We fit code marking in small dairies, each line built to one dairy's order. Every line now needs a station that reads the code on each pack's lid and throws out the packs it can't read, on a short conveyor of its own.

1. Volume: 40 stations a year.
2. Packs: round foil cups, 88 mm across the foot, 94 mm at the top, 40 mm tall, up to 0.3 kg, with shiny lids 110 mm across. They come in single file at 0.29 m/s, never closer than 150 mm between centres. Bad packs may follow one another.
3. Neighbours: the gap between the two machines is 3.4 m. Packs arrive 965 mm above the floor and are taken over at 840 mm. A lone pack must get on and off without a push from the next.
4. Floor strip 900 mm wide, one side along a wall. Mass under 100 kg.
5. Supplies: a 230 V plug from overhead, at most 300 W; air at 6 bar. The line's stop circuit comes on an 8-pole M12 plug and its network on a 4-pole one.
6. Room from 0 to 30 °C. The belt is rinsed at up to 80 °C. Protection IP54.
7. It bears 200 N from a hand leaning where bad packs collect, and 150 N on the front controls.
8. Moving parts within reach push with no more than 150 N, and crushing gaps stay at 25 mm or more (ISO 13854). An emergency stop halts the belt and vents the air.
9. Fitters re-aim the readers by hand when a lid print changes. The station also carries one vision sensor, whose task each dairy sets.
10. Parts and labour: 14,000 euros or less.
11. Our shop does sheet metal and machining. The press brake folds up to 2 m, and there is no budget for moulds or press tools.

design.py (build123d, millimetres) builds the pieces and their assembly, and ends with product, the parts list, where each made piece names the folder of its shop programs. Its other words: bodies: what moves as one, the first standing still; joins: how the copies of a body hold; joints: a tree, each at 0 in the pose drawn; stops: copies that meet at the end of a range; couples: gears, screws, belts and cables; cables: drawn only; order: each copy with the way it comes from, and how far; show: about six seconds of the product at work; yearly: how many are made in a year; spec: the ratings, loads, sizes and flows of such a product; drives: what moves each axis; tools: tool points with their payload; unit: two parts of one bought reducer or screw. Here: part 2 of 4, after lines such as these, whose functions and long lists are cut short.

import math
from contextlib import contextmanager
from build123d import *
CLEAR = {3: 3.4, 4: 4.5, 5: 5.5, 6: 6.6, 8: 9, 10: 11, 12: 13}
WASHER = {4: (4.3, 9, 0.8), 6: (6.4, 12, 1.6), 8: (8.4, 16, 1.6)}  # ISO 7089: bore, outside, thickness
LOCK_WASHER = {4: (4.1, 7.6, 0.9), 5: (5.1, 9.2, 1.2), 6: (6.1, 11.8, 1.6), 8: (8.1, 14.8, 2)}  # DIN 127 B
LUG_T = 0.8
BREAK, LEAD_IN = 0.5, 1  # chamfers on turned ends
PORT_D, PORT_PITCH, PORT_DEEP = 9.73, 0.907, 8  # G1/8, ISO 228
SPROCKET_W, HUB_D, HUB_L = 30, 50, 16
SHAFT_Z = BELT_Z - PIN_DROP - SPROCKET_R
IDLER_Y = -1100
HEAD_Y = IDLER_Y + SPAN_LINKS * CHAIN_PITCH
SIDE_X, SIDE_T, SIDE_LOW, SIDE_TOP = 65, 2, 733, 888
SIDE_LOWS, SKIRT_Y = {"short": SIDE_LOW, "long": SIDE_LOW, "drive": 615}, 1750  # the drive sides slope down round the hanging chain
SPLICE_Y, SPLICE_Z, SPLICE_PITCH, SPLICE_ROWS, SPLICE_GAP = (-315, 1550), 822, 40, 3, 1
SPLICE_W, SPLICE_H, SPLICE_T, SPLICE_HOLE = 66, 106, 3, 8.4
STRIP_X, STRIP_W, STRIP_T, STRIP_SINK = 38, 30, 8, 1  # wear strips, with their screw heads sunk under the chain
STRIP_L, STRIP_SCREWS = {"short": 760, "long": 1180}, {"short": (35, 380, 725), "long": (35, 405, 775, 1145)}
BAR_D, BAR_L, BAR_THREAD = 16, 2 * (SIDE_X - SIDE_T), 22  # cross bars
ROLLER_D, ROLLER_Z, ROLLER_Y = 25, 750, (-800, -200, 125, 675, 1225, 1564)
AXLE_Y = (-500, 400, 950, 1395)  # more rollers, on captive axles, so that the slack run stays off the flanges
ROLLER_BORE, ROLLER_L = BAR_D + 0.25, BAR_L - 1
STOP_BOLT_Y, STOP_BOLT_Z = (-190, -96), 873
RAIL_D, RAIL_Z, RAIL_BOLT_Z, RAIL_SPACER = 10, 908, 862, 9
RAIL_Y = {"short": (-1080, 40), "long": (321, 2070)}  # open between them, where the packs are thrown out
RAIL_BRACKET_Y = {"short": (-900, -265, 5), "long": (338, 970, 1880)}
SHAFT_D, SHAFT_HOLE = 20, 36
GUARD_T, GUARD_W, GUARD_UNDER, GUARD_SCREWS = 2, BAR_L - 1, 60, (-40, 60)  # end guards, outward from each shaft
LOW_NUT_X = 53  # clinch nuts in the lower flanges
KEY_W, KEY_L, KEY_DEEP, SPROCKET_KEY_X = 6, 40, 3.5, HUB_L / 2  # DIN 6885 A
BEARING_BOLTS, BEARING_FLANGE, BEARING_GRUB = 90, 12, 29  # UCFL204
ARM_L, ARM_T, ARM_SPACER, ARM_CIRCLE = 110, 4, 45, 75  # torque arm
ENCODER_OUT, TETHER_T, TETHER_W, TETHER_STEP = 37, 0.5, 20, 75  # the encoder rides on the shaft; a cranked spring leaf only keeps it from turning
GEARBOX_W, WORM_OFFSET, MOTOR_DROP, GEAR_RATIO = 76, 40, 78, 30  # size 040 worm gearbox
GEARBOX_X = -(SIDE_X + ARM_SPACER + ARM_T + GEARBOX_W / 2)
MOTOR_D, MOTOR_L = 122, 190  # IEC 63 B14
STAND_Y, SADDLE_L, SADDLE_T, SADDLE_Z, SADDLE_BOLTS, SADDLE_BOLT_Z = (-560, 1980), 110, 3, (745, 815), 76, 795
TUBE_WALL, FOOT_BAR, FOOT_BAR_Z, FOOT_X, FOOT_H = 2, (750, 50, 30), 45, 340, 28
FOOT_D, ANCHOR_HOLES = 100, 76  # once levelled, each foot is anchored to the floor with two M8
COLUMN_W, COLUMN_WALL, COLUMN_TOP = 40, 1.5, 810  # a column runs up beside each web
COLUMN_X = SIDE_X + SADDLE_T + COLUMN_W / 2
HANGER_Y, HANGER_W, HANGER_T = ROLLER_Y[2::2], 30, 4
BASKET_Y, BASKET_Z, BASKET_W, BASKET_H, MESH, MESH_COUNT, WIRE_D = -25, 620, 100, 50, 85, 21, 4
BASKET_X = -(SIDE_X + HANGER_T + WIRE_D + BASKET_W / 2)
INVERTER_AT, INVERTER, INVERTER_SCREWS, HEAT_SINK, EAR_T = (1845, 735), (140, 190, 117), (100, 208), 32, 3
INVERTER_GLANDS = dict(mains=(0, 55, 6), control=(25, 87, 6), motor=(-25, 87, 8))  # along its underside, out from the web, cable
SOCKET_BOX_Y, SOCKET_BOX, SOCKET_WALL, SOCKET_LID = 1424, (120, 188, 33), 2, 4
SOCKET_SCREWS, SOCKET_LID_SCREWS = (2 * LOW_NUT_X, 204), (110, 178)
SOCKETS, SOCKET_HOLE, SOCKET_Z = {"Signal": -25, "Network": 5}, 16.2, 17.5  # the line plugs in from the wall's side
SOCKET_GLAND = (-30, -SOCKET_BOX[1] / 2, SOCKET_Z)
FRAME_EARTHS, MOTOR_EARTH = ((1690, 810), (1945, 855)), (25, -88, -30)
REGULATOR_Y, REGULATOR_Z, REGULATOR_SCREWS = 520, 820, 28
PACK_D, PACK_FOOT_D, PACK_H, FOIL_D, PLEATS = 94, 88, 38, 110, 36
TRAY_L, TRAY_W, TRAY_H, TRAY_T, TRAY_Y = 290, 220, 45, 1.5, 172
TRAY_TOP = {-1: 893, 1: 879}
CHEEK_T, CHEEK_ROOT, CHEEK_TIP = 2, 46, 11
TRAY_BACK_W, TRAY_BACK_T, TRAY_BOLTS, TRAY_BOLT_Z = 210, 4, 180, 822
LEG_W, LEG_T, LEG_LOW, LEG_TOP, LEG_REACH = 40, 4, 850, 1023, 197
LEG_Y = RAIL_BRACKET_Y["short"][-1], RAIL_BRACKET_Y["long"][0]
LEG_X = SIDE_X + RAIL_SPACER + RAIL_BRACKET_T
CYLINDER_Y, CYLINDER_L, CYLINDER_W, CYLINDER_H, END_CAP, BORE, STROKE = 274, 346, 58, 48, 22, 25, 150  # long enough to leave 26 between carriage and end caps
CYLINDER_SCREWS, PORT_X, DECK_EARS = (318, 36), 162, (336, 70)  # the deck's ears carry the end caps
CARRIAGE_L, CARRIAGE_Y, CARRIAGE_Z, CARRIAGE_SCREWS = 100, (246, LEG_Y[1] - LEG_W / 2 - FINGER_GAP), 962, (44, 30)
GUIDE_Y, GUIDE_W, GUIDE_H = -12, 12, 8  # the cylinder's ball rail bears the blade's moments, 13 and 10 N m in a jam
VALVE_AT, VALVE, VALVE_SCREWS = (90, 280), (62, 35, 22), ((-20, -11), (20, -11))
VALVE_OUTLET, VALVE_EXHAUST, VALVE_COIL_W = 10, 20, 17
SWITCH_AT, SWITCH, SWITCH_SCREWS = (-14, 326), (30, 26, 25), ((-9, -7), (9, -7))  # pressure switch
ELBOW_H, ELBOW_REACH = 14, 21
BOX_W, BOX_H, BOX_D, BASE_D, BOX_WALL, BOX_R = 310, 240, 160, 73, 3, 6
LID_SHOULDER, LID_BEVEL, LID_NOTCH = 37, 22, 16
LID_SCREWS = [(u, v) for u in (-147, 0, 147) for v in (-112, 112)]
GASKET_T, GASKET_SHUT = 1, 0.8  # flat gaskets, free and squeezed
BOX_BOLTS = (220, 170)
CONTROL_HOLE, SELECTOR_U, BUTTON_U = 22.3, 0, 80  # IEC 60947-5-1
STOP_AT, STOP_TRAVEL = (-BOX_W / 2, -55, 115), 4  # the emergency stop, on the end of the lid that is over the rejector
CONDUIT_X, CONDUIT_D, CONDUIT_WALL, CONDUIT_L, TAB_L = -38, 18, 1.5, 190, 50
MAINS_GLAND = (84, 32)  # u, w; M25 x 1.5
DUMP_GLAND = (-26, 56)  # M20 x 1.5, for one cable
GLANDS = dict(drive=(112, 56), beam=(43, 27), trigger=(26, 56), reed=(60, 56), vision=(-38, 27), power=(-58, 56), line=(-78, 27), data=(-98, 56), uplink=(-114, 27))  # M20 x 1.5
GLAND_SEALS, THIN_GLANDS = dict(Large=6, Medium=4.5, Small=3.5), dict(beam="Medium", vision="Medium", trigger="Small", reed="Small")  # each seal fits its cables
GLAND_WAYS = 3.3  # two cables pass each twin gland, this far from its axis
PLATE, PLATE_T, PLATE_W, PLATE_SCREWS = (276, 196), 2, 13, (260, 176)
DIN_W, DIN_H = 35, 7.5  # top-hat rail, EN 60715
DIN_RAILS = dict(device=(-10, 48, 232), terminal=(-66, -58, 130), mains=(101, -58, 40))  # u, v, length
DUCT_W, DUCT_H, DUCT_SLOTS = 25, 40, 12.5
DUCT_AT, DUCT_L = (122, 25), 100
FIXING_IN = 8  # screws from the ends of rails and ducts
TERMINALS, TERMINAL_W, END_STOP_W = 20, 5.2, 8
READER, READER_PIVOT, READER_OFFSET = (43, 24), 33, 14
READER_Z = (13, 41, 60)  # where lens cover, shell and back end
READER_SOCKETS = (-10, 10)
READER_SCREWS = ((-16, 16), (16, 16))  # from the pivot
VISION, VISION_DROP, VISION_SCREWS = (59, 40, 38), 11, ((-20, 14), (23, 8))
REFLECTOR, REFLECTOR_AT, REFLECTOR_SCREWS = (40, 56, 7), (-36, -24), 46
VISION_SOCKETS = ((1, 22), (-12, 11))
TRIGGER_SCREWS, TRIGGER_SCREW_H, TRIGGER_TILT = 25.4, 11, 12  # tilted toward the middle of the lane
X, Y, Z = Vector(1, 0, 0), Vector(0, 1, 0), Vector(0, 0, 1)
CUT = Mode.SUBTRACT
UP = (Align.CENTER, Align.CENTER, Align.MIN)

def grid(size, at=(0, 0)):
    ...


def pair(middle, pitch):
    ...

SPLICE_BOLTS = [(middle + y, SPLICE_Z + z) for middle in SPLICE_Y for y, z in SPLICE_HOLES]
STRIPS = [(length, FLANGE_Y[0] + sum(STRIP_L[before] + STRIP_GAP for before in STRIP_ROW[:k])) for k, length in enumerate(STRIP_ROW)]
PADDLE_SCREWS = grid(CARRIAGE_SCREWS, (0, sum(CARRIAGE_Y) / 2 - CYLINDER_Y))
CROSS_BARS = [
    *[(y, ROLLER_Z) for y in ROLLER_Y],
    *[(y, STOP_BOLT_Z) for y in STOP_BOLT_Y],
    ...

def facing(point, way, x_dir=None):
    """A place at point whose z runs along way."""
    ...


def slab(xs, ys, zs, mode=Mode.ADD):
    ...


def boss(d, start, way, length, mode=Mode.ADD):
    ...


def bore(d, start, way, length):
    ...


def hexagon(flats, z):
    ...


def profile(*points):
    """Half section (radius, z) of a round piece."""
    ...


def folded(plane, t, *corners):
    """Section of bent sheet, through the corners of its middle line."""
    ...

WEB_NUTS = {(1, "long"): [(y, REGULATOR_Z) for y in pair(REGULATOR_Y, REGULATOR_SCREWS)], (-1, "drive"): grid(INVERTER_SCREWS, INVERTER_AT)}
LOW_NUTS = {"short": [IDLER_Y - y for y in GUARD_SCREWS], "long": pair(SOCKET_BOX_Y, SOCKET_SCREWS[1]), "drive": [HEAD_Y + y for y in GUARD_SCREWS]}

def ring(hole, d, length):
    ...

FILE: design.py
def make_motor_housing():
    """The flange lies on z = 0 and the motor runs down from it."""
    with BuildPart() as motor:
        boss(90, (0, 0, 0), -Z, 20)
        with BuildSketch(Plane.XY.offset(-20)):
            Circle(MOTOR_D / 2 - 9)
            with PolarLocations(0, 12, angular_range=180):
                Rectangle(MOTOR_D - 2, 2.5)
        extrude(amount=-120)
        boss(MOTOR_D, (0, 0, -140), -Z, MOTOR_L - 140)  # fan cowl
        fillet(motor.edges().sort_by(Axis.Z)[0], 8)
        slab((-40, 40), (-104, -45), (-110, -30))  # terminal box
        bore(4, MOTOR_EARTH, -Z, 8)
        bore(12.1, (0, 0, 0), -Z, 150)
        bore(55, (0, 0, -39.9), -Z, 80.2)
    return motor.part


def make_motor_rotor():
    with BuildPart() as rotor:
        boss(12, (0, 0, -148), Z, 148 + MOTOR_DROP + 44)
        boss(54, (0, 0, -40), -Z, 80)
        boss(18, (0, 0, MOTOR_DROP - 20), Z, 40)  # the worm
    return rotor.part


def make_encoder_body():
    with BuildPart() as encoder:
        Cylinder(45, 28, align=UP)
        chamfer(encoder.edges().sort_by(Axis.Z)[-1], 3)
        boss(14, (0, 0, 16), -Y, 56)  # cable outlet
        bore(30.1, (0, 0, 0), Z, 28)
        bore(58, (0, 0, 13.9), Z, 2.2)
        for place in PolarLocations(ARM_CIRCLE / 2, 4, 45).local_locations:
            bore(4, place.position, Z, 8)
    return encoder.part


def make_encoder_tether():
    """The origin is on the encoder's face."""
    m, foot = TETHER_T / 2, ARM_SPACER - ENCODER_OUT
    with BuildPart() as tether:
        extrude(folded(Plane.XZ, TETHER_T, (0, -m), (-TETHER_STEP, -m), (-TETHER_STEP, foot + m), (-ARM_L - TETHER_W / 2, foot + m)), TETHER_W / 2, both=True)
        boss(ARM_CIRCLE + 12, (0, 0, 0), -Z, TETHER_T)
        bore(ARM_CIRCLE - 16, (0, 0, 0), -Z, TETHER_T)
        for place in PolarLocations(ARM_CIRCLE / 2, 4, 45).local_locations:
            bore(CLEAR[4], place.position, -Z, TETHER_T)
        bore(CLEAR[8], (-ARM_L, 0, foot), Z, TETHER_T)
    return tether.part


def make_encoder_hub():
    with BuildPart() as hub:
        boss(30, (0, 0, 1), Z, 38)
        boss(56, (0, 0, 14), Z, 2)  # code disc
        bore(SHAFT_D, (0, 0, 0), Z, 40)
        bore(6, (0, 0, 34), Y, 15)
    return hub.part


def make_inverter():
    """Its back lies on z = 0, with y up."""
    wide, tall, deep = INVERTER
    with BuildPart() as inverter:
        slab(pair(0, wide), pair(0, tall), (HEAT_SINK, deep))
        fillet(inverter.edges().filter_by(Axis.Z), 8)
        chamfer(inverter.edges().group_by(Axis.Z)[-1], 3)
        slab(pair(0, wide - 16), pair(0, INVERTER_SCREWS[1] + 14), (0, EAR_T))
        with GridLocations(12, 0, 11, 1):
            Box(2.5, tall, HEAT_SINK, align=UP)  # fins
        for at in grid(INVERTER_SCREWS):
            bore(CLEAR[5], (*at, 0), Z, EAR_T)
        for at in grid((wide - 20, tall - 20)):  # the cover's screws
            bore(8, (*at, deep), -Z, 2)
        slab((-28, 28), (40, 64), (deep - 1, deep), CUT)  # display
        with Locations((0, 12, deep)):
            with GridLocations(20, 18, 3, 2):
                Cylinder(6, 2)  # keys
        for x, z, d in INVERTER_GLANDS.values():
            with Locations(facing((x, -tall / 2, z), -Y, X)):
                add(gland(20, 23, 22, [(0, d)]))
    return inverter.part


def socket_outline(inset, z):
    with BuildSketch(Plane.XY.offset(z)) as outline:
        RectangleRounded(SOCKET_BOX[0] - 2 * inset, SOCKET_BOX[1] - 2 * inset, 5 - inset)
        if inset:
            with Locations(grid(SOCKET_LID_SCREWS)):
                Circle(4.5, mode=CUT)
    return outline.sketch


def make_socket_box():
    """Its floor lies on z = 0, under the conveyor."""
    with BuildPart() as box:
        extrude(socket_outline(0, 0), SOCKET_BOX[2])
        slab(pair(0, SOCKET_BOX[0]), pair(0, SOCKET_SCREWS[1] + 14), (0, EAR_T))
        extrude(socket_outline(SOCKET_WALL, SOCKET_WALL), SOCKET_BOX[2], mode=CUT)
        for at in grid(SOCKET_SCREWS):
            bore(CLEAR[5], (*at, 0), Z, EAR_T)
        for at in grid(SOCKET_LID_SCREWS):
            bore(4, (*at, SOCKET_BOX[2]), -Z, 10)
        bore(20.2, SOCKET_GLAND, Y, SOCKET_WALL)
        for y in SOCKETS.values():
            bore(SOCKET_HOLE, (SOCKET_BOX[0] / 2, y, SOCKET_Z), -X, SOCKET_WALL)
    return box.part


def make_socket_box_lid():
    with BuildPart() as lid:
        extrude(socket_outline(0, 0), SOCKET_LID)
        chamfer(lid.edges().group_by(Axis.Z)[-1], BREAK)
        extrude(socket_outline(SOCKET_WALL, 0), SOCKET_LID - SOCKET_WALL, mode=CUT)
        for at in grid(SOCKET_LID_SCREWS):
            bore(CLEAR[4], (*at, 0), Z, SOCKET_LID)
    return lid.part


def make_socket_box_gasket():
    with BuildPart() as gasket:
        extrude(socket_outline(0, 0), GASKET_T)
        extrude(socket_outline(SOCKET_WALL, 0), GASKET_T, mode=CUT)
        for at in grid(SOCKET_LID_SCREWS):
            bore(CLEAR[4], (*at, 0), Z, GASKET_T)
    return gasket.part


def panel_socket(poles):
    """M12 x 1, IEC 61076-2-101; z = 0 is the wall's outer face."""
    with BuildPart() as socket:
        revolve(profile((0, -15), (8, -15), (8, 0), (10, 0), (10, 4), (6, 4), (6, -5), (4.2, -5), (4.2, 3.5), (0, 3.5)))
        with Locations((0, 0, -4)):
            with PolarLocations(2.75, poles, 180 / poles):
                Cylinder(0.5, 8, align=UP, mode=CUT)
        slab((3.8, 4.5), pair(0, 0.9), (-4, 4), CUT)  # keyway
    return socket.part


def make_signal_socket():
    return panel_socket(8)


def make_network_socket():
    return panel_socket(4)


def make_levelling_foot():
    with BuildPart() as foot:
        revolve(profile((0, 0), (FOOT_D / 2, 0), (FOOT_D / 2, 3), (18, 3), (12, 15), (5, 15), (5, FOOT_H), (6, FOOT_H), (6, FOOT_H + 80), (0, FOOT_H + 80)))
        extrude(hexagon(17, FOOT_H), -7)
        for y in pair(0, ANCHOR_HOLES):
            bore(CLEAR[8], (0, y, 0), Z, FOOT_H)
    return foot.part


def end_plug(w, h, wall):
    with BuildPart() as plug:
        with BuildSketch():
            RectangleRounded(w, h, 2 * wall)
        extrude(amount=4)
        slab(pair(0, w - 4 * wall), pair(0, h - 4 * wall), (-12, 0))
        with BuildSketch(*[Plane.XY.offset(-z) for z in (4, 8, 12)]):  # three barbs, 1 larger when free, drawn as they lie in the tube
            RectangleRounded(w - 2 * wall + 0.08, h - 2 * wall + 0.08, wall + 0.04)
        extrude(amount=0.8)
        slab(pair(0, w - 6 * wall), pair(0, h - 6 * wall), (-12, 0), CUT)
    return plug.part


def make_tube_plug():
    return end_plug(*FOOT_BAR[1:], TUBE_WALL)


def make_column_plug():
    return end_plug(COLUMN_W, COLUMN_W, COLUMN_WALL)


def make_wire_basket():
    """Cross wires bent to a U, with the long wires welded on outside; the origin is under its first cross wire."""
    r, a = WIRE_D / 2, BASKET_W / 2 - WIRE_D / 2
    lap = WIRE_D - 0.6
    with BuildPart() as hoop:
        with BuildLine(Plane.XZ) as path:
            FilletPolyline((-a, BASKET_H + r), (-a, r + lap), (a, r + lap), (a, BASKET_H + r), radius=8)
        with BuildSketch(Plane((-a, 0, BASKET_H + r))):
            Circle(r)
        sweep(path=path.line)
    with BuildPart() as basket:
        with BuildSketch(Plane.XZ.offset(10)):
            with Locations([(x, r) for x in (-34, -11, 11, 34)] + [(s * (a + lap), BASKET_H - 1 - 17 * k) for s in (-1, 1) for k in range(3)]):
                Circle(r)
        extrude(amount=-(MESH * (MESH_COUNT - 1) + 20))
        with Locations([(0, k * MESH) for k in range(MESH_COUNT)]):
            add(hoop.part)
    return basket.part


def pack(tucked):
    # A foil cup with even pleats and a flat lid
    def pleats(d, z):
        with BuildSketch(Plane.XY.offset(z)) as outline:
            Polygon(*[Vector(d / 2 - 0.9 * (k % 2), 0).rotate(Axis.Z, 180 * k / PLEATS) for k in range(2 * PLEATS)], align=None)
        return outline.sketch

    r = PACK_D / 2
    rim = [(r + 0.3, PACK_H - 5), (r + 1.5, PACK_H - 5), (r + 1.5, PACK_H + 1)] if tucked else [(FOIL_D / 2, PACK_H - 2), (FOIL_D / 2, PACK_H - 1)]
    with BuildPart() as cup:
        loft([pleats(PACK_FOOT_D, 0), pleats(PACK_D, PACK_H)], ruled=True)
        revolve(profile((0, PACK_H), (r + 0.3, PACK_H), *rim, (r - 1, PACK_H + 2), (0, PACK_H + 2)))
    return cup.part


def make_pack():
    return pack(False)


def make_tucked_pack():
    return pack(True)


# ---- Bought: air
BORE_Z = -CYLINDER_H / 2 + 2
BARREL_LOW = -CYLINDER_H + 7


def guide_section(play=0):
    with BuildSketch(Plane.YZ) as section:
        with Locations((GUIDE_Y, BARREL_LOW - GUIDE_H / 2)):
            Rectangle(GUIDE_W + 2 * play, GUIDE_H + 2 * play)
            with GridLocations(GUIDE_W, 0, 2, 1):
                Circle(1.5 - play, mode=CUT)  # ball tracks
    return section.sketch


def make_cylinder_barrel():
    """The origin is the middle of the face that lies against the deck."""
    inner = CYLINDER_L / 2 - END_CAP
    with BuildPart() as barrel:
        with BuildSketch(Plane.YZ):
            with Locations((0, (BARREL_LOW - 3) / 2)):
                RectangleRounded(CYLINDER_W - 4, -BARREL_LOW - 3, 2)
            with Locations((0, BORE_Z)):
                Circle(BORE / 2, mode=CUT)
                Rectangle(6, CYLINDER_H, align=(Align.CENTER, Align.MAX), mode=CUT)  # the yoke's slot
                with GridLocations(CYLINDER_W - 8, 0, 2, 1):
                    Rectangle(4, 4, mode=CUT)  # switch grooves
            with Locations([(y, -8) for y in pair(0, CYLINDER_W - 4)]):
                Rectangle(2, 1.5, mode=CUT)  # flutes
        extrude(amount=inner, both=True)
        extrude(guide_section(), inner, both=True)
        for s in (-1, 1):
            slab((s * inner, s * CYLINDER_L / 2), pair(0, CYLINDER_W), (-CYLINDER_H, 0))
            bore(PORT_D, (s * PORT_X, 0, 0), -Z, PORT_DEEP)
            bore(4, (s * PORT_X, 0, 0), -Z, 2 - BORE_Z)
            bore(5, (s * inner, 0, BORE_Z), X * s, PORT_X - inner)
            for y in pair(0, CYLINDER_SCREWS[1]):
                bore(5, (s * CYLINDER_SCREWS[0] / 2, y, 0), -Z, 12)
            for y, z in grid((CYLINDER_W - 16, CYLINDER_H - 16), (0, -CYLINDER_H / 2)):  # the end cap's screws
                seat = (s * (CYLINDER_L / 2 - 3), y, z)
                bore(9, seat, X * s, 3)
                boss(7, seat, X * s, 4)
                bore(3.4, seat, X * s, 4)
            for y in pair(0, CYLINDER_W):  # the switch grooves run on across the cap
                slab((s * inner, s * CYLINDER_L / 2), pair(y, 2), pair(BORE_Z, 2), CUT)
    return barrel.part


def make_cylinder_carriage():
    """The slide with its two ball blocks, the yoke and the piston."""
    low, piston = CARRIAGE_Z - LEG_TOP, CYLINDER_L - 2 * END_CAP - STROKE
    with BuildPart() as carriage:
        slab(pair(0, CARRIAGE_L), [y - CYLINDER_Y for y in CARRIAGE_Y], (low, BARREL_LOW - 0.5))
        chamfer(carriage.edges().filter_by(Axis.Z), 1.5)
        extrude(guide_section(0.05), CARRIAGE_L, both=True, mode=CUT)
        slab(pair(0, 60), pair(0, 5.5), (BARREL_LOW - 1, BORE_Z))
        boss(BORE - 0.1, (-piston / 2, 0, BORE_Z), X, piston)
        for at in PADDLE_SCREWS:
            bore(5, (*at, low), Z, 10)
        for x in pair(0, 28):
            bore(5, (x, -CYLINDER_W / 2, low + 5), Y, 6)
    return carriage.part


def make_reed_switch():
    with BuildPart() as reed:
        Box(24, 4, 4)
    return reed.part


VALVE_PORTS = [((x, -VALVE[1] / 2, VALVE[2] / 2), -Y) for x in (-VALVE_OUTLET, VALVE_OUTLET)]
VALVE_PORTS += [((x, VALVE[1] / 2, VALVE[2] / 2), Y) for x in (0, -VALVE_EXHAUST, VALVE_EXHAUST)]
SWITCH_PORTS = [((s * SWITCH[0] / 2, 3, 15), X * s) for s in (-1, 1)]
REGULATOR_PORTS, DUMP_COIL = [((22, -58, -11), -Y), ((22, 20, -11), Y)], (22, -40, -62)
GAUGE_PORT = ((42, -40, -11), X)


def make_valve_body():
    with BuildPart() as valve:
        Box(*VALVE, align=UP)
        fillet(valve.edges().filter_by(Axis.X), 1)
        bore(9, (3 - VALVE[0] / 2, 0, VALVE[2] / 2), X, VALVE[0] - 6)  # the spool's bore
        for at, out in VALVE_PORTS:
            bore(PORT_D, at, -out, PORT_DEEP)
            bore(5, at, -out, VALVE[1] / 2)
        for at in VALVE_SCREWS:
            bore(CLEAR[3], (*at, 0), Z, VALVE[2])
    return valve.part


def make_valve_coil():
    """One of the two pilots, which lie side by side on the valve's end at x = 0."""
    with BuildPart() as coil:
        slab((-20, 0), pair(0, VALVE_COIL_W - 0.6), (0.3, VALVE[2]))  # pilot block
        slab((-50, -20), pair(0, VALVE_COIL_W - 2), (0.3, VALVE[2] - 1))
        boss(11, (-50, 0, VALVE[2] / 2), -X, 6)
        bore(6, (-10, 0, VALVE[2]), -Z, 2)  # hand override
    return coil.part


def make_valve_plug():
    """Three poles, for both coils."""
    with BuildPart() as plug:
        slab((-48, -22), (-40, 1 - VALVE_COIL_W), (1, VALVE[2] - 2))
        boss(13, (-48, -28, VALVE[2] / 2), -X, 9)
    return plug.part


def make_elbow_stud():
    with BuildPart() as stud:
        extrude(hexagon(13, 0), 5)
        boss(PORT_D, (0, 0, 0), -Z, 6)
        boss(8, (0, 0, 5), Z, 4)
        bore(4.2, (0, 0, -6), Z, 15)
    return stud.part


def make_elbow_body():
    with BuildPart() as elbow:
        boss(12.8, (0, 0, 5), Z, ELBOW_H + 2)
        fillet(elbow.edges().sort_by(Axis.Z)[-1], 1)
        boss(11.5, (0, 0, ELBOW_H), X, ELBOW_REACH - 2.5)
        boss(10, (0, 0, ELBOW_H), X, ELBOW_REACH)
        bore(8, (0, 0, 5), Z, 4)
        bore(4.2, (0, 0, 5), Z, ELBOW_H - 4)
        bore(6, (-1, 0, ELBOW_H), X, ELBOW_REACH + 1)
    return elbow.part


def make_silencer():
    with BuildPart() as silencer:
        extrude(hexagon(13, 0), 4)
        revolve(profile((0, -6), (PORT_D / 2, -6), (PORT_D / 2, 4), (PORT_D / 2, 13), (2, 13), (2, 22), (0, 22)))
        extrude(hexagon(7, 13), 3)  # locks the throttle needle
        slab((-2, 2), (-0.4, 0.4), (20.5, 22), CUT)
    return silencer.part


def make_pressure_switch():
    with BuildPart() as switch:
        Box(*SWITCH, align=UP)
        fillet(switch.edges().filter_by(Axis.Z), 2)
        boss(10, (0, -SWITCH[1] / 2, 17), -Y, 6)  # cable outlet
        for at, out in SWITCH_PORTS:
            bore(PORT_D, at, -out, PORT_DEEP)
            bore(5, at, -out, SWITCH[0] / 2)
        for at in SWITCH_SCREWS:
            bore(4, (*at, 0), Z, 11)
    return switch.part


def make_filter_regulator():
    """The origin is on its back, between the screws."""
    with BuildPart() as unit:
        slab((0, 42), (-58, 20), (-22, 10))
        fillet(unit.edges().filter_by(Axis.Z), 3)
        boss(30, (22, 0, 10), Z, 38)  # knob
        boss(16, (22, 0, 48), Z, 5)  # its lock
        slab(pair(22, 1.5), (-4, 4), (45, 53), CUT)
        boss(34, (22, 0, -22), -Z, 62)  # bowl
        fillet(unit.edges().sort_by(Axis.Z)[0], 10)
        boss(10, (22, 0, -84), -Z, 12)  # drain
        for at, out in REGULATOR_PORTS:
            bore(PORT_D, at, -out, PORT_DEEP)
            bore(5, at, -out, 39)
        bore(PORT_D, GAUGE_PORT[0], -X, PORT_DEEP)
        bore(3, GAUGE_PORT[0], -X, 20)
        for y in pair(0, REGULATOR_SCREWS):
            bore(CLEAR[5], (0, y, 0), X, 42)
            bore(9.5, (39, y, 0), X, 3)
    return unit.part


def make_pressure_gauge():
    with BuildPart() as gauge:
        revolve(profile((0, -6), (PORT_D / 2, -6), (PORT_D / 2, 8), (18.5, 8), (18.5, 28), (19.5, 28), (19.5, 34), (17, 34), (17, 32), (0, 32)))
        Box(14, 14, 8, align=UP)
        with Locations((0, 0, 32)):
            with PolarLocations(14, 7, -45, 270, endpoint=True):
                Box(3, 0.6, 0.6, mode=CUT)  # a tick for each bar
        slab((-0.5, 0.5), (-3, 12), (32, 33))  # pointer
    return gauge.part


def make_air_plug():
    """The plant's air hose is coupled to it; the tube goes in at z = 0."""
    with BuildPart() as plug:
        revolve(profile((3, 0), (5.5, 0), (5.5, 16), (5, 16), (5, 23), (4, 24), (4, 26), (5, 27), (5, 30), (4, 35), (2, 35), (2, 12), (3, 12)))
        extrude(hexagon(12, 12), 5)
        bore(4, (0, 0, 0), Z, 35)
    return plug.part


def make_tube_tie():
    with BuildPart() as tie:
        add(ring(6, 8, 3.6))
        slab((3.5, 7.5), (-2.5, 2.5), (-1, 4.6))
    return tie.part


def make_dump_coil():
    with BuildPart() as coil:
        with Locations(DUMP_COIL):
            Box(30, 22, 40, align=UP)
        fillet(coil.edges().filter_by(Axis.Z), 3)
    return coil.part


# ---- Bought: the enclosure, drilled to order
def bevelled(inset, w):
    """The lid's eight-sided outline, set in from its outer faces."""
    with BuildSketch(Plane.XY.offset(w)) as outline:
        Rectangle(BOX_W - 2 * inset, BOX_H - 2 * inset)
        chamfer(outline.vertices(), LID_BEVEL - 0.6 * inset)
        with GridLocations(0, BOX_H, 1, 2):
            SlotCenterToCenter(LID_NOTCH, LID_NOTCH + 2 * inset, rotation=90, mode=CUT)
    return outline.sketch


def make_box_base():
    with BuildPart() as base:
        with BuildSketch():
            RectangleRounded(BOX_W, BOX_H, BOX_R)
        extrude(amount=BASE_D)
        fillet(base.edges().group_by(Axis.Z)[0], 2)
        extrude(bevelled(BOX_WALL, BOX_WALL), BASE_D - BOX_WALL - 2, mode=CUT)
        extrude(bevelled(BOX_WALL + 2, BASE_D), -2, mode=CUT)  # sealing rim
        for s in (-1, 1):  # sunk panels on the ends
            slab((s * BOX_W / 2, s * (BOX_W / 2 - 1)), pair(0, BOX_H - 22), (7, BASE_D - 8), CUT)
        for at in grid(PLATE_SCREWS):
            boss(11, (*at, BOX_WALL), Z, PLATE_W - BOX_WALL)
            bore(4, (*at, PLATE_W), -Z, 9)
        for at in LID_SCREWS:
            bore(4, (*at, BASE_D), -Z, 14)
        for at in grid(BOX_BOLTS):
            bore(CLEAR[6], (*at, 0), Z, BOX_WALL)
        for d, (u, w) in [(25.2, MAINS_GLAND)] + [(20.2, at) for at in (*GLANDS.values(), DUMP_GLAND)]:
            bore(d, (u, -BOX_H / 2, w), Y, BOX_WALL)
    return base.part


def make_box_lid():
    """The origin is the middle of its rim."""
    deep = BOX_D - BASE_D
    with BuildPart() as lid:
        with BuildSketch():
            RectangleRounded(BOX_W, BOX_H, BOX_R)
        extrude(amount=LID_SHOULDER)
        chamfer(lid.edges().group_by(Axis.Z)[0], 0.8)  # the seam
        extrude(bevelled(0, LID_SHOULDER), deep - LID_SHOULDER)
        fillet(lid.edges().group_by(Axis.Z)[-1], 2)
        extrude(bevelled(BOX_WALL, 5), deep - BOX_WALL - 5, mode=CUT)
        extrude(bevelled(BOX_WALL + 2, 0), 5, mode=CUT)
        add(make_lid_gasket(), mode=CUT)
        for at in LID_SCREWS:
            bore(CLEAR[4], (*at, 0), Z, LID_SHOULDER)
            bore(8, (*at, LID_SHOULDER), -Z, 7)
        for u in (SELECTOR_U, BUTTON_U):
            bore(CONTROL_HOLE, (u, 0, deep), -Z, BOX_WALL)
        bore(CONTROL_HOLE, Vector(STOP_AT) - Z * BASE_D, X, BOX_WALL)
    return lid.part


def make_lid_gasket():
    """Foamed into the lid's groove; it stands 0.8 proud until the lid is shut."""
    with BuildPart() as gasket:
        extrude(bevelled(1.6, -0.8), 2.8)
        extrude(bevelled(3.8, -0.8), 2.8, mode=CUT)
    return gasket.part


def gland(d, flats, high, ways):
    """z = 0 is the wall's outer face."""
    with BuildPart() as part:
        boss(flats - 1, (0, 0, 7), Z, high - 7)
        fillet(part.edges().sort_by(Axis.Z)[-1], 4)
        extrude(hexagon(flats, 0), 5)
        extrude(hexagon(flats, 7), high / 3)
        boss(d, (0, 0, -10), Z, 18)
        for x, hole in ways:
            bore(hole, (x, 0, -10), Z, high + 10)
    return part.part


def twin_gland(size):
    return gland(20, 23, 22, [(x, GLAND_SEALS[size]) for x in (-GLAND_WAYS, GLAND_WAYS)])


def make_large_gland():
    return twin_gland("Large")


def make_medium_gland():
    return twin_gland("Medium")


def make_small_gland():
    return twin_gland("Small")


def make_single_gland():
    return gland(20, 23, 22, [(0, GLAND_SEALS["Large"])])


def make_twin_gland_gasket():
    return ring(19.6, 23, GASKET_T)


def make_mains_gland_gasket():
    return ring(24.6, 28, GASKET_T)


def make_mains_gland():
    return gland(25, 29, 27, [(-GLAND_WAYS, 4), (GLAND_WAYS, 7)])


def locknut(d, flats):
    with BuildPart() as nut:
        extrude(hexagon(flats, 0), 5)
        bore(d, (0, 0, 0), Z, 5)
    return nut.part


def make_twin_gland_nut():
    return locknut(20, 24)


def make_mains_gland_nut():
    return locknut(25, 30)


def make_socket_nut():
    return locknut(16, 19)


def make_control_nut():
    return locknut(22, 26)


def make_conduit_fitting():
    """A compression coupling with an M16 x 1.5 stub; z = 0 lies on the post's tab."""
    with BuildPart() as fitting:
        extrude(hexagon(27, 0), 5)
        boss(23, (0, 0, 5), Z, 14)
        extrude(hexagon(26, 8), 8)
        boss(16, (0, 0, 0), -Z, 14)
        bore(CONDUIT_D, (0, 0, 4), Z, 15)
        bore(11, (0, 0, -14), Z, 18)
    return fitting.part


def make_conduit_gland():
    """Screws on the stub from below and grips the cable."""
    with BuildPart() as part:
        boss(17, (0, 0, 0), Z, 36)
        fillet(part.edges().sort_by(Axis.Z)[-1], 3)
        extrude(hexagon(25, 0), 9)
        extrude(hexagon(19, 11), 7)
        with PolarLocations(13.5, 12):
            Box(5, 2.5, 2.5, align=UP, mode=CUT)  # teeth that bite into the tab
        bore(16, (0, 0, 0), Z, 12)
        bore(7, (0, 0, 0), Z, 36)
    return part.part


def make_mains_inlet():
    # Takes the supply from overhead, on the conduit's end
    with BuildPart() as inlet:
        boss(24, (0, 0, -14), Z, 52)
        extrude(hexagon(26, -12), 8)
        bore(CONDUIT_D, (0, 0, 0), -Z, 14)
        bore(19, (0, 0, 38), -Z, 16)
        with Locations((0, 0, 22)):
            with PolarLocations(4.5, 3):
                Cylinder(1.2, 11, align=UP)
        slab((-10, -8), (-1.5, 1.5), (22, 38))  # key
    return inlet.part


def make_bolt_gasket():
    return ring(5.8, 12, GASKET_T)


def make_bezel_gasket():
    return ring(21.6, 30, GASKET_T)


def make_control_bezel():
    with BuildPart() as bezel:
        revolve(profile((0, -18), (11, -18), (11, GASKET_SHUT), (15, GASKET_SHUT), (15, 5), (14.2, 5.5), (14.2, 11), (13, 12), (11.6, 12), (11.6, 2), (0, 2)))
    return bezel.part


def make_selector_knob():
    with BuildPart() as knob:
        with BuildSketch(Plane.XY.offset(14)):
            RectangleRounded(9, 23, 4, rotation=-45)
        extrude(amount=16, taper=5)
        fillet(knob.edges().group_by(Axis.Z)[-1], 2)
        boss(23.1, (0, 0, 2), Z, 13)
    return knob.part


def make_button_lens():
    with BuildPart() as lens:
        boss(23.1, (0, 0, 6), Z, 8)
        fillet(lens.edges().sort_by(Axis.Z)[-1], 1)
    return lens.part


def make_stop_button():
    with BuildPart() as button:
        revolve(profile((0, 6), (11.55, 6), (11.55, 24), (20, 27), (20, 34), (14, 38), (0, 39)))
    return button.part


def make_contact_block():
    with BuildPart() as block:
        slab((-15, 15), (-20, 20), (-22, -13))
        for x in (-10, 0):  # a contact and a lamp, or two contacts
            slab(pair(x, 9.6), (-19, 19), (-46, -22))
            for y in (-13, 13):
                bore(6, (x, y, -46), Z, 3)
        bore(22, (0, 0, -18), Z, 5)
    return block.part


# ---- Bought: rail-mounted gear. z = 0 is the rail's top and x runs along it
def din_rail(length):
    with BuildPart() as rail:
        with BuildSketch(Plane.YZ):
            Polygon((0, 0), (13.5, 0), (13.5, DIN_H - 1), (DIN_W / 2, DIN_H - 1), (DIN_W / 2, DIN_H), (12.5, DIN_H), (12.5, 1), (0, 1), align=None)
            mirror(about=Plane.YZ)
        extrude(amount=length / 2, both=True)
        for x in pair(0, length - 2 * FIXING_IN):
            bore(CLEAR[4], (x, 0, 0), Z, 1)
    return rail.part


def make_device_rail():
    return din_rail(DIN_RAILS["device"][2])


def make_terminal_rail():
    return din_rail(DIN_RAILS["terminal"][2])


def make_mains_rail():
    return din_rail(DIN_RAILS["mains"][2])


def make_side_duct():
    with BuildPart() as duct:
        Box(DUCT_L, DUCT_W, DUCT_H, align=UP)
        slab(pair(0, DUCT_L), pair(0, DUCT_W - 3), (1.5, DUCT_H), CUT)
        with Locations((0, 0, 8)):
            with GridLocations(DUCT_SLOTS, 0, round(DUCT_L / DUCT_SLOTS) - 1, 1):
                Box(7, DUCT_W, DUCT_H, align=UP, mode=CUT)
        for x in pair(0, DUCT_L - 2 * FIXING_IN):
            bore(CLEAR[4], (x, 0, 0), Z, 2)
    return duct.part


def make_side_duct_cover():
    with BuildPart() as cover:
        slab(pair(0, DUCT_L), pair(0, DUCT_W + 2), (-4, 1.2))
        slab(pair(0, DUCT_L), pair(0, DUCT_W), (-4, 0), CUT)
    return cover.part


def rail_module(wide, tall, shoulder, nose, deep, poles):
    """A stepped housing with a clip foot and a row of screw terminals on each shoulder."""
    with BuildPart() as module:
        slab(pair(0, wide), pair(0, tall), (-4, shoulder))
        slab(pair(0, wide), pair(0, nose), (shoulder, deep))
        slab(pair(0, wide), pair(0, DIN_W), (-1, 0), CUT)
        slab(pair(0, wide), pair(0, DIN_W - 1.2), (-4, -1), CUT)
        if poles:
            with Locations((0, 0, shoulder)):
                with GridLocations(wide / poles, tall - 10, poles, 2):
                    Cylinder(1.8, 6, mode=CUT)
    return module.part


def make_breaker():
    with BuildPart() as breaker:
        add(rail_module(18, 84, 44, 45, 62, 2))
        slab((-7, 7), (2, 9), (62, 70))  # toggle
    return breaker.part


def make_power_supply():
    with BuildPart() as supply:
        add(rail_module(53, 90, 32, 45, 52, 6))
        with Locations((0, 0, 42)):
            with GridLocations(5, 45, 9, 2):
                Box(2, 3, 14, mode=CUT)  # vents
    return supply.part


def make_controller():
    with BuildPart() as controller:
        add(rail_module(72, 90, 32, 45, 53, 12))
        slab((-30, 4), (-12, 14), (52, 53), CUT)  # display
        with Locations((20, 0, 53)):
            with PolarLocations(8, 4):
                Cylinder(3, 2)  # keys
    return controller.part


def make_relay():
    return rail_module(16, 78, 26, 29, 60, 2)


def make_safety_relay():
    return rail_module(22.5, 90, 80, 56, 110, 4)


def make_network_switch():
    with BuildPart() as switch:
        add(rail_module(30, 90, 60, 88, 62, 0))
        with Locations((0, 0, 62)):
            with GridLocations(0, 16, 1, 5):
                Box(10, 12, 12, mode=CUT)  # RJ45 sockets
    return switch.part


def make_terminal():
    return rail_module(TERMINAL_W, 44, 30, 20, 38, 1)


def make_end_stop():
    return rail_module(END_STOP_W, 44, 22, 24, 28, 1)


def make_earth_lug():
    with BuildPart() as lug:
        Cylinder(4, LUG_T, align=UP)
        slab((0, 9), (-2, 2), (0, LUG_T))
        boss(4.4, (7, 0, 2.3), X, 9)
        bore(4.3, (0, 0, 0), Z, 1)
        bore(2.6, (10, 0, 2.3), X, 6)
    return lug.part


# ---- Bought: readers and sensors. A reader looks along -z from its origin, with its panel toward -y
def reader_section(z, inset=0):
    with BuildSketch(Plane.XY.offset(z)) as section:
        RectangleRounded(READER[0] - 2 * inset, READER[1] - 2 * inset, 4 - inset)
    return section.sketch


def make_lens_cover():
    with BuildPart() as cover:
        loft([reader_section(0, 2), reader_section(READER_Z[0], 0.3)])
        extrude(reader_section(1.5, 3.2), READER_Z[0], mode=CUT)
        bore(13, (0, 0, 0), Z, 2)
    return cover.part


def make_reader_shell():
    with BuildPart() as shell:
        extrude(reader_section(READER_Z[0]), READER_Z[1] - READER_Z[0])
        extrude(reader_section(READER_Z[0], 2.5), READER_Z[1] - READER_Z[0], mode=CUT)
        add(make_reader_panel(), mode=CUT)
        with BuildSketch(Plane.XZ.offset(READER[1] / 2)):  # a scoop on each side of the panel
            Polygon((17.5, 22), (22, 27), (22, 37), (19.5, 37), align=None)
            mirror(about=Plane.YZ)
        extrude(amount=-2, mode=CUT)
    return shell.part


def make_reader_panel():
    """Two keys and a row of five lamps."""
    with BuildPart() as panel:
        with BuildSketch(Plane.XZ.offset(READER[1] / 2 - 1)) as outline:
            Polygon((-13, 22), (13, 22), (16, 39), (-16, 39), align=None)
            fillet(outline.vertices(), 2)
        extrude(amount=1.4)
        with Locations((0, -READER[1] / 2 - 0.4, 26)):
            with GridLocations(5, 0, 5, 1):
                Box(3.4, 1, 2.5)
        for x in (-7, 7):
            boss(6, (x, -READER[1] / 2, 34), -Y, 1.2)
    return panel.part


def make_reader_back():
    with BuildPart() as back:
        extrude(reader_section(READER_Z[1]), READER_Z[2] - READER_Z[1])
        chamfer(back.edges().group_by(Axis.Z)[-1], 2)
        slab((-12, 12), (-9, 9), (READER_Z[1], READER_Z[2] - 4), CUT)
        for x in READER_SOCKETS:
            boss(12, (x, 0, READER_Z[2]), Z, 10)  # M12 x 1, IEC 61076-2-101
        for x, up in READER_SCREWS:
            bore(3, (x, READER[1] / 2, READER_PIVOT + up), -Y, 6)
    return back.part


def make_reader_engine():
    # Lamp board, lens, sensor board and decoder board
    with BuildPart() as engine:
        extrude(reader_section(READER_Z[0], 2.5), 1.2)
        for at in grid((26, 9)):
            boss(4.5, (*at, READER_Z[0]), -Z, 5)
        boss(12, (0, 0, 2), Z, 20)
        slab((-8, 8), (-8, 8), (22, 28))
        extrude(reader_section(28, 2.5), 1.2)
        slab((-11, 11), (-0.6, 0.6), (29, READER_Z[2] - 4))
        slab((-6, 6), (-2, 0), (36, 48))
    return engine.part


def make_plug_nut():
    with BuildPart() as nut:
        revolve(profile((6, 0), (7, 0), (7.5, 0.5), (7.5, 11.5), (7, 12), (0, 12), (0, 8), (6, 8)))
        with Locations((0, 0, 6)):
            with PolarLocations(7.5, 16):
                Box(0.8, 1, 7, mode=CUT)  # grip
    return nut.part


def make_straight_plug():
    with BuildPart() as plug:
        revolve(profile((0, 12), (6, 12), (6, 14), (7.2, 15), (7.2, 36), (5, 44), (0, 44)))
    return plug.part


def make_field_plug():
    with BuildPart() as plug:
        revolve(profile((0, 12), (7, 12), (7, 14), (9, 15), (9, 19), (8.2, 20), (9, 21), (9, 25), (8.2, 26), (9, 27), (9, 46), (7, 47), (7, 60), (4, 63), (0, 63)))
        extrude(hexagon(15, 49), 8)
    return plug.part


def make_angled_plug():
    """The cable leaves along +x."""
    with BuildPart() as plug:
        with BuildSketch(Plane.XZ):
            Polygon((-8, 20), (27, 20), (27, 24.5), (8, 27.5), (-7, 27.5), (-8, 26.5), align=None)
        revolve(axis=Axis((0, 0, 20), X))
        boss(12, (0, 0, 12), Z, 8)
    return plug.part


def make_cable_coupler():
    with BuildPart() as coupler:
        revolve(profile((0, 4), (2.3, 4), (2.3, 0), (3.2, 0), (4.6, 6), (4.6, 22), (4, 22), (4, 24), (4.6, 24), (4.6, 31), (2.6, 36), (1.6, 36), (1.6, 32), (0, 32)))
    return coupler.part


def make_vision_sensor():
    """Lies with its side on z = 0, looks along -y, and has its display at -x."""
    a, b, deep = VISION[0] / 2, VISION[1] / 2, VISION[2]
    with BuildPart() as sensor:
        with BuildSketch() as outline:
            Polygon((-a, -b), (a, -b), (a, b - 8), (a - 10, b), (-a, b), align=None)
            fillet(outline.vertices(), 3)
        extrude(amount=deep)
        chamfer(sensor.edges().group_by(Axis.Z)[-1], 1.5)
        for at in VISION_SOCKETS:
            boss(12, (a, *at), X, 12)  # M12 x 1
        boss(9, (a - 15, b, deep - 10), Y, 2)  # focus screw
        slab(pair(a - 15, 1), (b + 1, b + 2), pair(deep - 10, 9), CUT)
        add(make_vision_optics(), mode=CUT)
        add(make_vision_display(), mode=CUT)
        for at in VISION_SCREWS:
            bore(4.3, (*at, 0), Z, deep)
            bore(7.6, (*at, deep), -Z, 2)
    return sensor.part


def make_vision_optics():
    """The black lens block, whose side plate shows through the housing."""
    a, b, deep = VISION[0] / 2, VISION[1] / 2, VISION[2]
    with BuildPart() as optics:
        slab((2 - a, a - 4), (-b - 10, -b), (1, deep - 1))
        fillet(optics.edges().filter_by(Axis.Y), 3)
        slab((8 - a, a - 14), (-b, -10), (5, deep - 1))
        with BuildSketch(Plane.XY.offset(deep - 1)):
            Polygon((5 - a, 4 - b), (a - 9, 4 - b), (a - 23, 4), (5 - a, 4), align=None)
        extrude(amount=1.2)
        for x, d in ((-11, 22), (13, 10)):
            bore(d, (x, -b - 10, deep / 2), Y, 1)
    return optics.part


def make_vision_display():
    with BuildPart() as display:
        slab(pair(-VISION[0] / 2, 1.2), (-14, 15), (6, VISION[2] - 6))
        for z in pair(VISION[2] / 2, 12):
            boss(7, (-VISION[0] / 2, 8, z), -X, 1.4)
        slab(pair(-VISION[0] / 2 - 0.6, 0.8), (-9, 1), (8, VISION[2] - 8), CUT)  # the digits' window
        for z in (*pair(VISION[2] / 2, 6), *pair(VISION[2] / 2, 18)):
            boss(2, (-VISION[0] / 2, -11.5, z), -X, 1)  # lamps
    return display.part


def make_barrel_sensor():
    """M12 x 1 from end to end; the lens is at z = 0."""
    with BuildPart() as sensor:
        revolve(profile((0, 0.5), (4.5, 0.5), (4.5, 0), (6, 0), (6, 30), (5, 30), (5, 35), (6, 35), (6, 45), (0, 45)))
    return sensor.part


def make_edge_sensor():
    with BuildPart() as sensor:
        revolve(profile((0, 0.5), (3, 0.5), (3, 0), (4, 0), (4, 24), (2.5, 28), (0, 28)))
    return sensor.part


def make_trigger_sensor():
    with BuildPart() as sensor:
        slab((-17, 17), (8, 20), (-17, 5))
        fillet(sensor.edges().filter_by(Axis.Y), 2)
        for x in pair(0, TRIGGER_SCREWS):
            bore(3, (x, 8, 0), Y, 12)
        for x in (-5, 5):
            bore(7, (x, 14, -17), Z, 0.6)  # lenses
    return sensor.part

def make_reflector():
    with BuildPart() as reflector:
        Box(*REFLECTOR, align=UP)
        fillet(reflector.edges().filter_by(Axis.Z), 3)
        slab((-17, 17), (-17, 17), (REFLECTOR[2] - 0.6, REFLECTOR[2]), CUT)
        for y in pair(0, REFLECTOR_SCREWS):
            bore(CLEAR[4], (0, y, 0), Z, REFLECTOR[2])
            bore(7.6, (0, y, 4), Z, REFLECTOR[2])
    return reflector.part


# ---- Where each copy sits, in the order of assembly
PLACES, BODIES, JOINS, JOINTS = {}, {"frame": []}, [], []
BENCH, BODY = [[]], ["frame"]


def fit(pieces, place, way=None, travel=50, **how):
    """Places a piece, or the pieces of one bought unit as (name, place in the unit, body). It comes along its own z unless way is given."""
    names = []
    for piece in [pieces] if isinstance(pieces, str) else pieces:
        name, within, body = (piece, Pos(), None) if isinstance(piece, str) else piece
        PLACES.setdefault(name, []).append(place * within)
        names.append(f"{name}-{len(PLACES[name])}")
        BODIES.setdefault(body or BODY[-1], []).append(names[-1])
    BENCH[-1].append({"put": names, **(how or {"from": listed(way or toward(place, Z)), "travel": travel})})
    return names[0]


@contextmanager
def aside(name, way, travel):
    """What is built on the bench first, and then put on as one."""
    BENCH.append([])
    yield
    steps = BENCH.pop()
    BENCH[-1] += [{"group": name, "steps": steps}, {"put": ["@" + name], "from": listed(way), "travel": travel}]


@contextmanager
def moving(body):
    BODY.append(body)
    yield
    BODY.pop()


def listed(vector):
    return [round(v, 5) + 0 for v in vector]


def spot(place, *point):
    return (place * Pos(*point)).position


def toward(place, way):
    return spot(place, *way) - place.position


def join(a, b, how):
    JOINS.append([a, b, how])


def joint(name, kind, moves, at, axis, on=None, **more):
    JOINTS.append({"name": name, "type": kind, "on": on or BODY[-1], "moves": moves, "at": listed(at), "axis": listed(axis), **more})


def on_side(s, y, z, out=0):
    """On the conveyor's outer face, looking away from it, with y up."""
    return facing((s * (SIDE_X + out), y, z), X * s, Y * s)


FLIP = Rot(180, 0, 0)
SIDES = {-1: "Near", 1: "Far"}


def build_side(s):
    with aside(f"{SIDES[s].lower()} side", X * s, 100):
        for length, low in SIDE_LOWS.items():
            side = fit(f"{SIDES[s]} {length} side", Pos(s * SIDE_X, 0, low), Y)
            for y in LOW_NUTS[length]:  # the hardened kind, for stainless sheet
                join(fit("Clinch nut M5", Pos(s * LOW_NUT_X, y, low + SIDE_T), path=[[0, 0, 10], [-s * 60, 0, 0]]), side, "press")
            for at in WEB_NUTS.get((s, length), ()):
                join(fit("Clinch nut M5", on_side(s, *at, -SIDE_T) * FLIP), side, "press")
        if s < 0:
            for name, at, turn in zip(("frame earth", "frame bond"), FRAME_EARTHS, (-55, -90)):
                earth_lug(name, on_side(s, *at) * Rot(0, 0, turn), SIDE_T)
        for y in SPLICE_Y:
            fit("Splice plate", on_side(s, y, SPLICE_Z, -SIDE_T) * FLIP)
        for at in SPLICE_BOLTS:
            fit("Bolt M8x16", on_side(s, *at))
            fit("Nut M8", on_side(s, *at, -SIDE_T - SPLICE_T) * FLIP)
        for length, start in STRIPS:
            strip = Pos(s * STRIP_X, start, SIDE_TOP)
            fit(f"{length.title()} wear strip", strip)
            for y in STRIP_SCREWS[length]:
                fit("Sunk screw M5x16", strip * Pos(0, y, STRIP_T - STRIP_SINK))
                fit("Lock nut M5", strip * Pos(0, y, -SIDE_T) * FLIP, travel=290)  # only snug in the slots


def build_frame():
    """The near side lies flat on the bench, so that the bars stand in its holes until the far side is laid on."""
    build_side(-1)
    for y, z in CROSS_BARS:
        fit("Cross bar", facing((-BAR_L / 2, y, z), X, Y), travel=60)
    for y in AXLE_Y:
        fit("Roller axle", facing((-BAR_L / 2, y, ROLLER_Z), X), travel=60)
    for y in ROLLER_Y + AXLE_Y:
        fit("Return roller", facing((-ROLLER_L / 2, y, ROLLER_Z), X), travel=140)
    build_side(1)
    for s in SIDES:
        for y in STOP_BOLT_Y:
            fit("Washer M8", on_side(s, y, STOP_BOLT_Z))
            with aside(f"stop bolt {s} {y}", X * s, 50):
                fit("Bolt M8x35", on_side(s, y, STOP_BOLT_Z, 17))
                fit("Nut M8", on_side(s, y, STOP_BOLT_Z, WASHER[8][2]), X * -s)
        for y in ROLLER_Y:
            if s > 0 or y not in HANGER_Y:
                fit("Washer M8", on_side(s, y, ROLLER_Z))
                fit("Bolt M8x16", on_side(s, y, ROLLER_Z, WASHER[8][2]))
    for y in STAND_Y:
        with aside(f"stand {y}", -Z, 220):
            bar = fit("Foot bar", Pos(0, y, FOOT_BAR_Z + FOOT_BAR[2] / 2))
            columns = {s: fit("Column", Pos(s * COLUMN_X, y, FOOT_BAR_Z + FOOT_BAR[2])) for s in SIDES}
            for s, column in columns.items():
                join(column, bar, "weld")  # all welds are TIG
                join(fit("Saddle", on_side(s, y, SADDLE_BOLT_Z), Z, 80), column, "weld")
            for s, column in columns.items():
                fit("Nut M12", Pos(s * FOOT_X, y, FOOT_BAR_Z) * FLIP)
                fit("Levelling foot", Pos(s * FOOT_X, y, 0), -Z, 100)
                fit("Nut M12", Pos(s * FOOT_X, y, FOOT_BAR_Z + FOOT_BAR[2]))
                join(fit("Tube plug", facing((s * FOOT_BAR[0] / 2, y, FOOT_BAR_Z + FOOT_BAR[2] / 2), X * s, Y)), bar, "press")
                join(fit("Column plug", Pos(s * COLUMN_X, y, COLUMN_TOP)), column, "press")
        for s in SIDES:
            for at in pair(y, SADDLE_BOLTS):
                fit("Bolt M8x16", on_side(s, at, SADDLE_BOLT_Z, SADDLE_T))


def build_drive():
    for y, body, shaft in ((HEAD_Y, "head shaft", "Head shaft"), (IDLER_Y, "idler shaft", "Idler shaft")):
        axle, key = Pos(0, y, SHAFT_Z), Pos(0, 0, SHAFT_D / 2 - KEY_DEEP)
        with moving(body):
            fit("Sprocket", axle, Y * math.copysign(1, y), 160)
            with aside(body, -X, 240):
                fit(shaft, axle)
                fit("Key", axle * Pos(SPROCKET_KEY_X, 0, 0) * key)
            fit("Grub screw M6x12", axle * facing(((SPROCKET_W + HUB_L) / 2, 0, -SHAFT_D / 2 - 12), -Z), travel=100)
        for s in SIDES:
            seat = on_side(s, y, SHAFT_Z)
            fit(["Bearing housing", ("Bearing ring", Pos(), body)], seat, travel=140)
            for x in pair(0, BEARING_BOLTS):
                fit("Bolt M10x30", seat * Pos(x, 0, BEARING_FLANGE) * Rot(0, 0, 30))
                fit("Lock nut M10", seat * Pos(x, 0, -SIDE_T) * FLIP, path=[[-s * 20, 0, 0], [0, 0, -250]])
            with moving(body):
                fit("Grub screw M6x5", seat * facing((0, SHAFT_D / 2 + 5, BEARING_GRUB), Y))
    fit("Chain", Pos(0, IDLER_Y, SHAFT_Z), in_place="opened")  # closed by its last hinge pin
    for name, end in (("End guard", Pos(0, HEAD_Y, SIDE_LOWS["drive"])), ("Infeed guard", Pos(0, IDLER_Y, SIDE_LOW) * Rot(0, 0, 180))):
        fit(name, end, toward(end, Y), 160)
        for x in (-LOW_NUT_X, LOW_NUT_X):
            for y in GUARD_SCREWS:
                fit("Screw M5x10", end * Pos(x, y, -GUARD_T) * FLIP)
    with moving("head shaft"):
        fit("Key", Pos(GEARBOX_X, HEAD_Y, SHAFT_Z) * key)
    for s in SIDES:
        fit("Arm spacer", on_side(s, HEAD_Y - ARM_L, SHAFT_Z))
    arm, motor = facing((-SIDE_X - ARM_SPACER, HEAD_Y, SHAFT_Z), -X, Y), Pos(0, WORM_OFFSET, -MOTOR_DROP)
    with aside("gearmotor", -X, 100):
        fit(["Gearbox case", ("Worm wheel", Pos(), "head shaft"), ("Motor housing", motor, None), ("Motor rotor", motor, "rotor")], Pos(GEARBOX_X, HEAD_Y, SHAFT_Z))
        earth_lug("motor earth", Pos(GEARBOX_X, HEAD_Y, SHAFT_Z) * motor * Pos(MOTOR_EARTH) * Rot(0, 0, -90))
        fit("Torque arm", arm, X)
        for place in PolarLocations(ARM_CIRCLE / 2, 4, 45).local_locations:
            locked("Bolt", 6, 16, arm * place * FLIP)
    locked("Bolt", 8, 65, arm * Pos(-ARM_L, 0, ARM_T), 90)
    encoder = on_side(1, HEAD_Y, SHAFT_Z, ENCODER_OUT)
    with aside("encoder", X, 100):
        fit(["Encoder body", ("Encoder hub", Pos(), "head shaft")], encoder)
        fit("Encoder tether", encoder, -X)
        for place in PolarLocations(ARM_CIRCLE / 2, 4, 45).local_locations:
            locked("Screw", 4, 8, encoder * place * Pos(0, 0, -TETHER_T) * FLIP)
    foot = on_side(1, HEAD_Y - ARM_L, SHAFT_Z, ARM_SPACER + TETHER_T)
    fit("Washer M8", foot)
    locked("Bolt", 8, 65, foot * Pos(0, 0, WASHER[8][2]), 90)
    with moving("head shaft"):
        fit("Grub screw M6x5", encoder * facing((0, SHAFT_D / 2 + 5, 34), Y))
    mouth("encoder", encoder, (0, -56, 16), -Y)
    joint("belt", "hinge", "head shaft", (0, HEAD_Y, SHAFT_Z), -X)
    joint("idler", "hinge", "idler shaft", (0, IDLER_Y, SHAFT_Z), -X)
    joint("rotor", "hinge", "rotor", (GEARBOX_X, HEAD_Y + WORM_OFFSET, SHAFT_Z), Z)


MOUTH = {}  # where a tube or cable leaves each fitting or plug: body, point, way out


def mouth(name, place, point, way):
    MOUTH[name] = BODY[-1], spot(place, *point), toward(place, way)


def elbow(name, unit, port, tube_way):
    place = unit * facing(*port, tube_way)
    stud = fit(["Elbow stud", "Elbow body"], place, travel=30)
    join(stud, stud.replace("stud", "body"), "press")  # it swivels on a sealed spigot
    mouth(name, place, (ELBOW_REACH - 1, 0, ELBOW_H), X)


def gland_in(wall, thick, size, path):
    kind = "Mains" if size == "Mains" else "Twin"
    fit(kind + " gland gasket", wall * Pos(0, 0, GASKET_SHUT - GASKET_T))
    fit(size + " gland", wall * Pos(0, 0, GASKET_SHUT))
    fit(kind + " gland nut", wall * Pos(0, 0, -thick) * FLIP, path=path)


def build_socket_box():
    box = Pos(0, SOCKET_BOX_Y, SIDE_LOW) * FLIP
    wall, lid = box * facing(SOCKET_GLAND, -Y, X), box * Pos(0, 0, SOCKET_BOX[2] + GASKET_SHUT)
    with aside("socket box", -Z, 50):
        fit("Socket box", box)
        gland_in(wall, SOCKET_WALL, "Large", [[0, -20, 0], [0, 0, -50]])
        for (name, y), side in zip(SOCKETS.items(), (1, -1)):
            seat = box * facing((SOCKET_BOX[0] / 2, y, SOCKET_Z), X, Y)
            fit(name + " socket", seat)
            fit("Socket nut", seat * Pos(0, 0, -SOCKET_WALL) * FLIP, path=[[-20, 0, 0], [0, 0, -50]])
            mouth(name + " socket", seat, (0, 0, -15), -Z)
            mouth(name + " gland", wall, (side * GLAND_WAYS, 0, 52 + side * GLAND_WAYS), Z)
        fit("Socket box gasket", lid * Pos(0, 0, -GASKET_T))
        fit("Socket box lid", lid)
        for at in grid(SOCKET_LID_SCREWS):
            fit("Screw M4x12", lid * Pos(*at, SOCKET_LID))
    for at in grid(SOCKET_SCREWS):
        fit("Screw M5x10", box * Pos(*at, EAR_T))


def build_fittings():
    inverter = on_side(-1, *INVERTER_AT)
    fit("Inverter", inverter)
    for at in grid(INVERTER_SCREWS):
        fit("Screw M5x10", inverter * Pos(*at, EAR_T), travel=130)
    for name, (x, z, _) in INVERTER_GLANDS.items():
        mouth("inverter " + name, inverter, (x, -INVERTER[1] / 2, z), -Y)
    for y in HANGER_Y:
        fit("Basket hanger", Pos(-SIDE_X, y, ROLLER_Z), -X)
        fit("Bolt M8x16", on_side(-1, y, ROLLER_Z, HANGER_T))
    fit("Wire basket", Pos(BASKET_X, BASKET_Y, BASKET_Z), -X, 150)
    for y in HANGER_Y:
        fit("Basket spacer", Pos(BASKET_X, y, BASKET_Z), travel=70)
        fit("Basket clamp", Pos(BASKET_X, y, BASKET_Z + WIRE_D), travel=70)
        fit("Bolt M6x20", Pos(BASKET_X, y, BASKET_Z + WIRE_D + HANGER_T), travel=70)
        fit("Lock nut M6", Pos(BASKET_X, y, BASKET_Z - HANGER_T) * FLIP)
    air = facing((-90, BASKET_Y + MESH * (MESH_COUNT - 1) + 20, BASKET_Z + 2 * WIRE_D + 3.5), Y)
    fit("Air plug", air)  # it hangs on its tube at the basket's end
    mouth("air plug", air, (0, 0, 12), -Z)
    regulator = Pos(SIDE_X, REGULATOR_Y, REGULATOR_Z)
    fit(["Filter regulator", "Dump coil"], regulator, X)
    mouth("dump valve", regulator, DUMP_COIL, -Z)
    for y in pair(REGULATOR_Y, REGULATOR_SCREWS):
        fit("Screw M5x45", on_side(1, y, REGULATOR_Z, 39), travel=60)
    fit("Pressure gauge", regulator * facing(*GAUGE_PORT, Y))
    elbow("regulator out", regulator, REGULATOR_PORTS[0], Z)
    elbow("regulator in", regulator, REGULATOR_PORTS[1], -Z)
    for s in SIDES:
        for length, ys in RAIL_BRACKET_Y.items():
            for y in ys:
                fit("Rail spacer", on_side(s, y, RAIL_BOLT_Z))
            with aside(f"{length} rail {s}", X * s, 50):
                rail = fit(f"{length.title()} guide rail", facing((s * (SIDE_X + RAIL_SPACER - RAIL_D / 2), RAIL_Y[length][0], RAIL_Z), Y))
                for y in ys:
                    join(fit("Rail bracket", on_side(s, y, RAIL_BOLT_Z, RAIL_SPACER)), rail, "weld")
            for y in ys:
                out = LEG_X - SIDE_X
                if y in LEG_Y:
                    fit("Leg", Pos(s * LEG_X, y, LEG_TOP) * Rot(0, 0, 90 - 90 * s), X * s)
                    fit("Washer M8", on_side(s, y, RAIL_BOLT_Z, out + LEG_T))
                    out += LEG_T + WASHER[8][2]
                fit("Bolt M8x30", on_side(s, y, RAIL_BOLT_Z, out))


def hang_trays():
    for s in SIDES:
        seat = Pos(s * SIDE_X, TRAY_Y, TRAY_TOP[s] - TRAY_H) * Rot(0, 0, 90 - 90 * s)
        with aside(f"{SIDES[s].lower()} tray", X * s, 150):
            tray = fit("Tray", seat * Pos(TRAY_L / 2, 0, 0))
            back = fit("Tray back", seat * facing((0, 0, 0), X, Y), -Z)
            join(back, tray, "weld")
            for y in pair(CHEEK_T / 2, TRAY_BACK_W + CHEEK_T):
                cheek = fit("Tray cheek", seat * facing((0, y, 0), -Y, X), -Z)
                join(cheek, tray, "weld")
                join(cheek, back, "weld")
        for y in pair(TRAY_Y, TRAY_BOLTS):
            fit("Washer M8", on_side(s, y, TRAY_BOLT_Z, TRAY_BACK_T), travel=300)
            fit("Bolt M8x20", on_side(s, y, TRAY_BOLT_Z, TRAY_BACK_T + WASHER[8][2]), travel=320)


def locked(kind, d, length, place, travel=50):
    """A screw on a spring washer."""
    fit(f"Lock washer M{d}", place, travel=travel)
    fit(f"{kind} M{d}x{length}", place * Pos(0, 0, LOCK_WASHER[d][2]), travel=travel)


def earth_lug(name, place, sheet=None):
    """Each lug has a screw of its own, with a nut where it passes through sheet."""
    fit("Earth lug", place)
    locked("Screw", 4, 10 if sheet else 8, place * Pos(0, 0, LUG_T))
    if sheet:
        fit("Nut M4", place * Pos(0, 0, -sheet) * FLIP)
    mouth(name, place, (15, 0, 2.3), X)
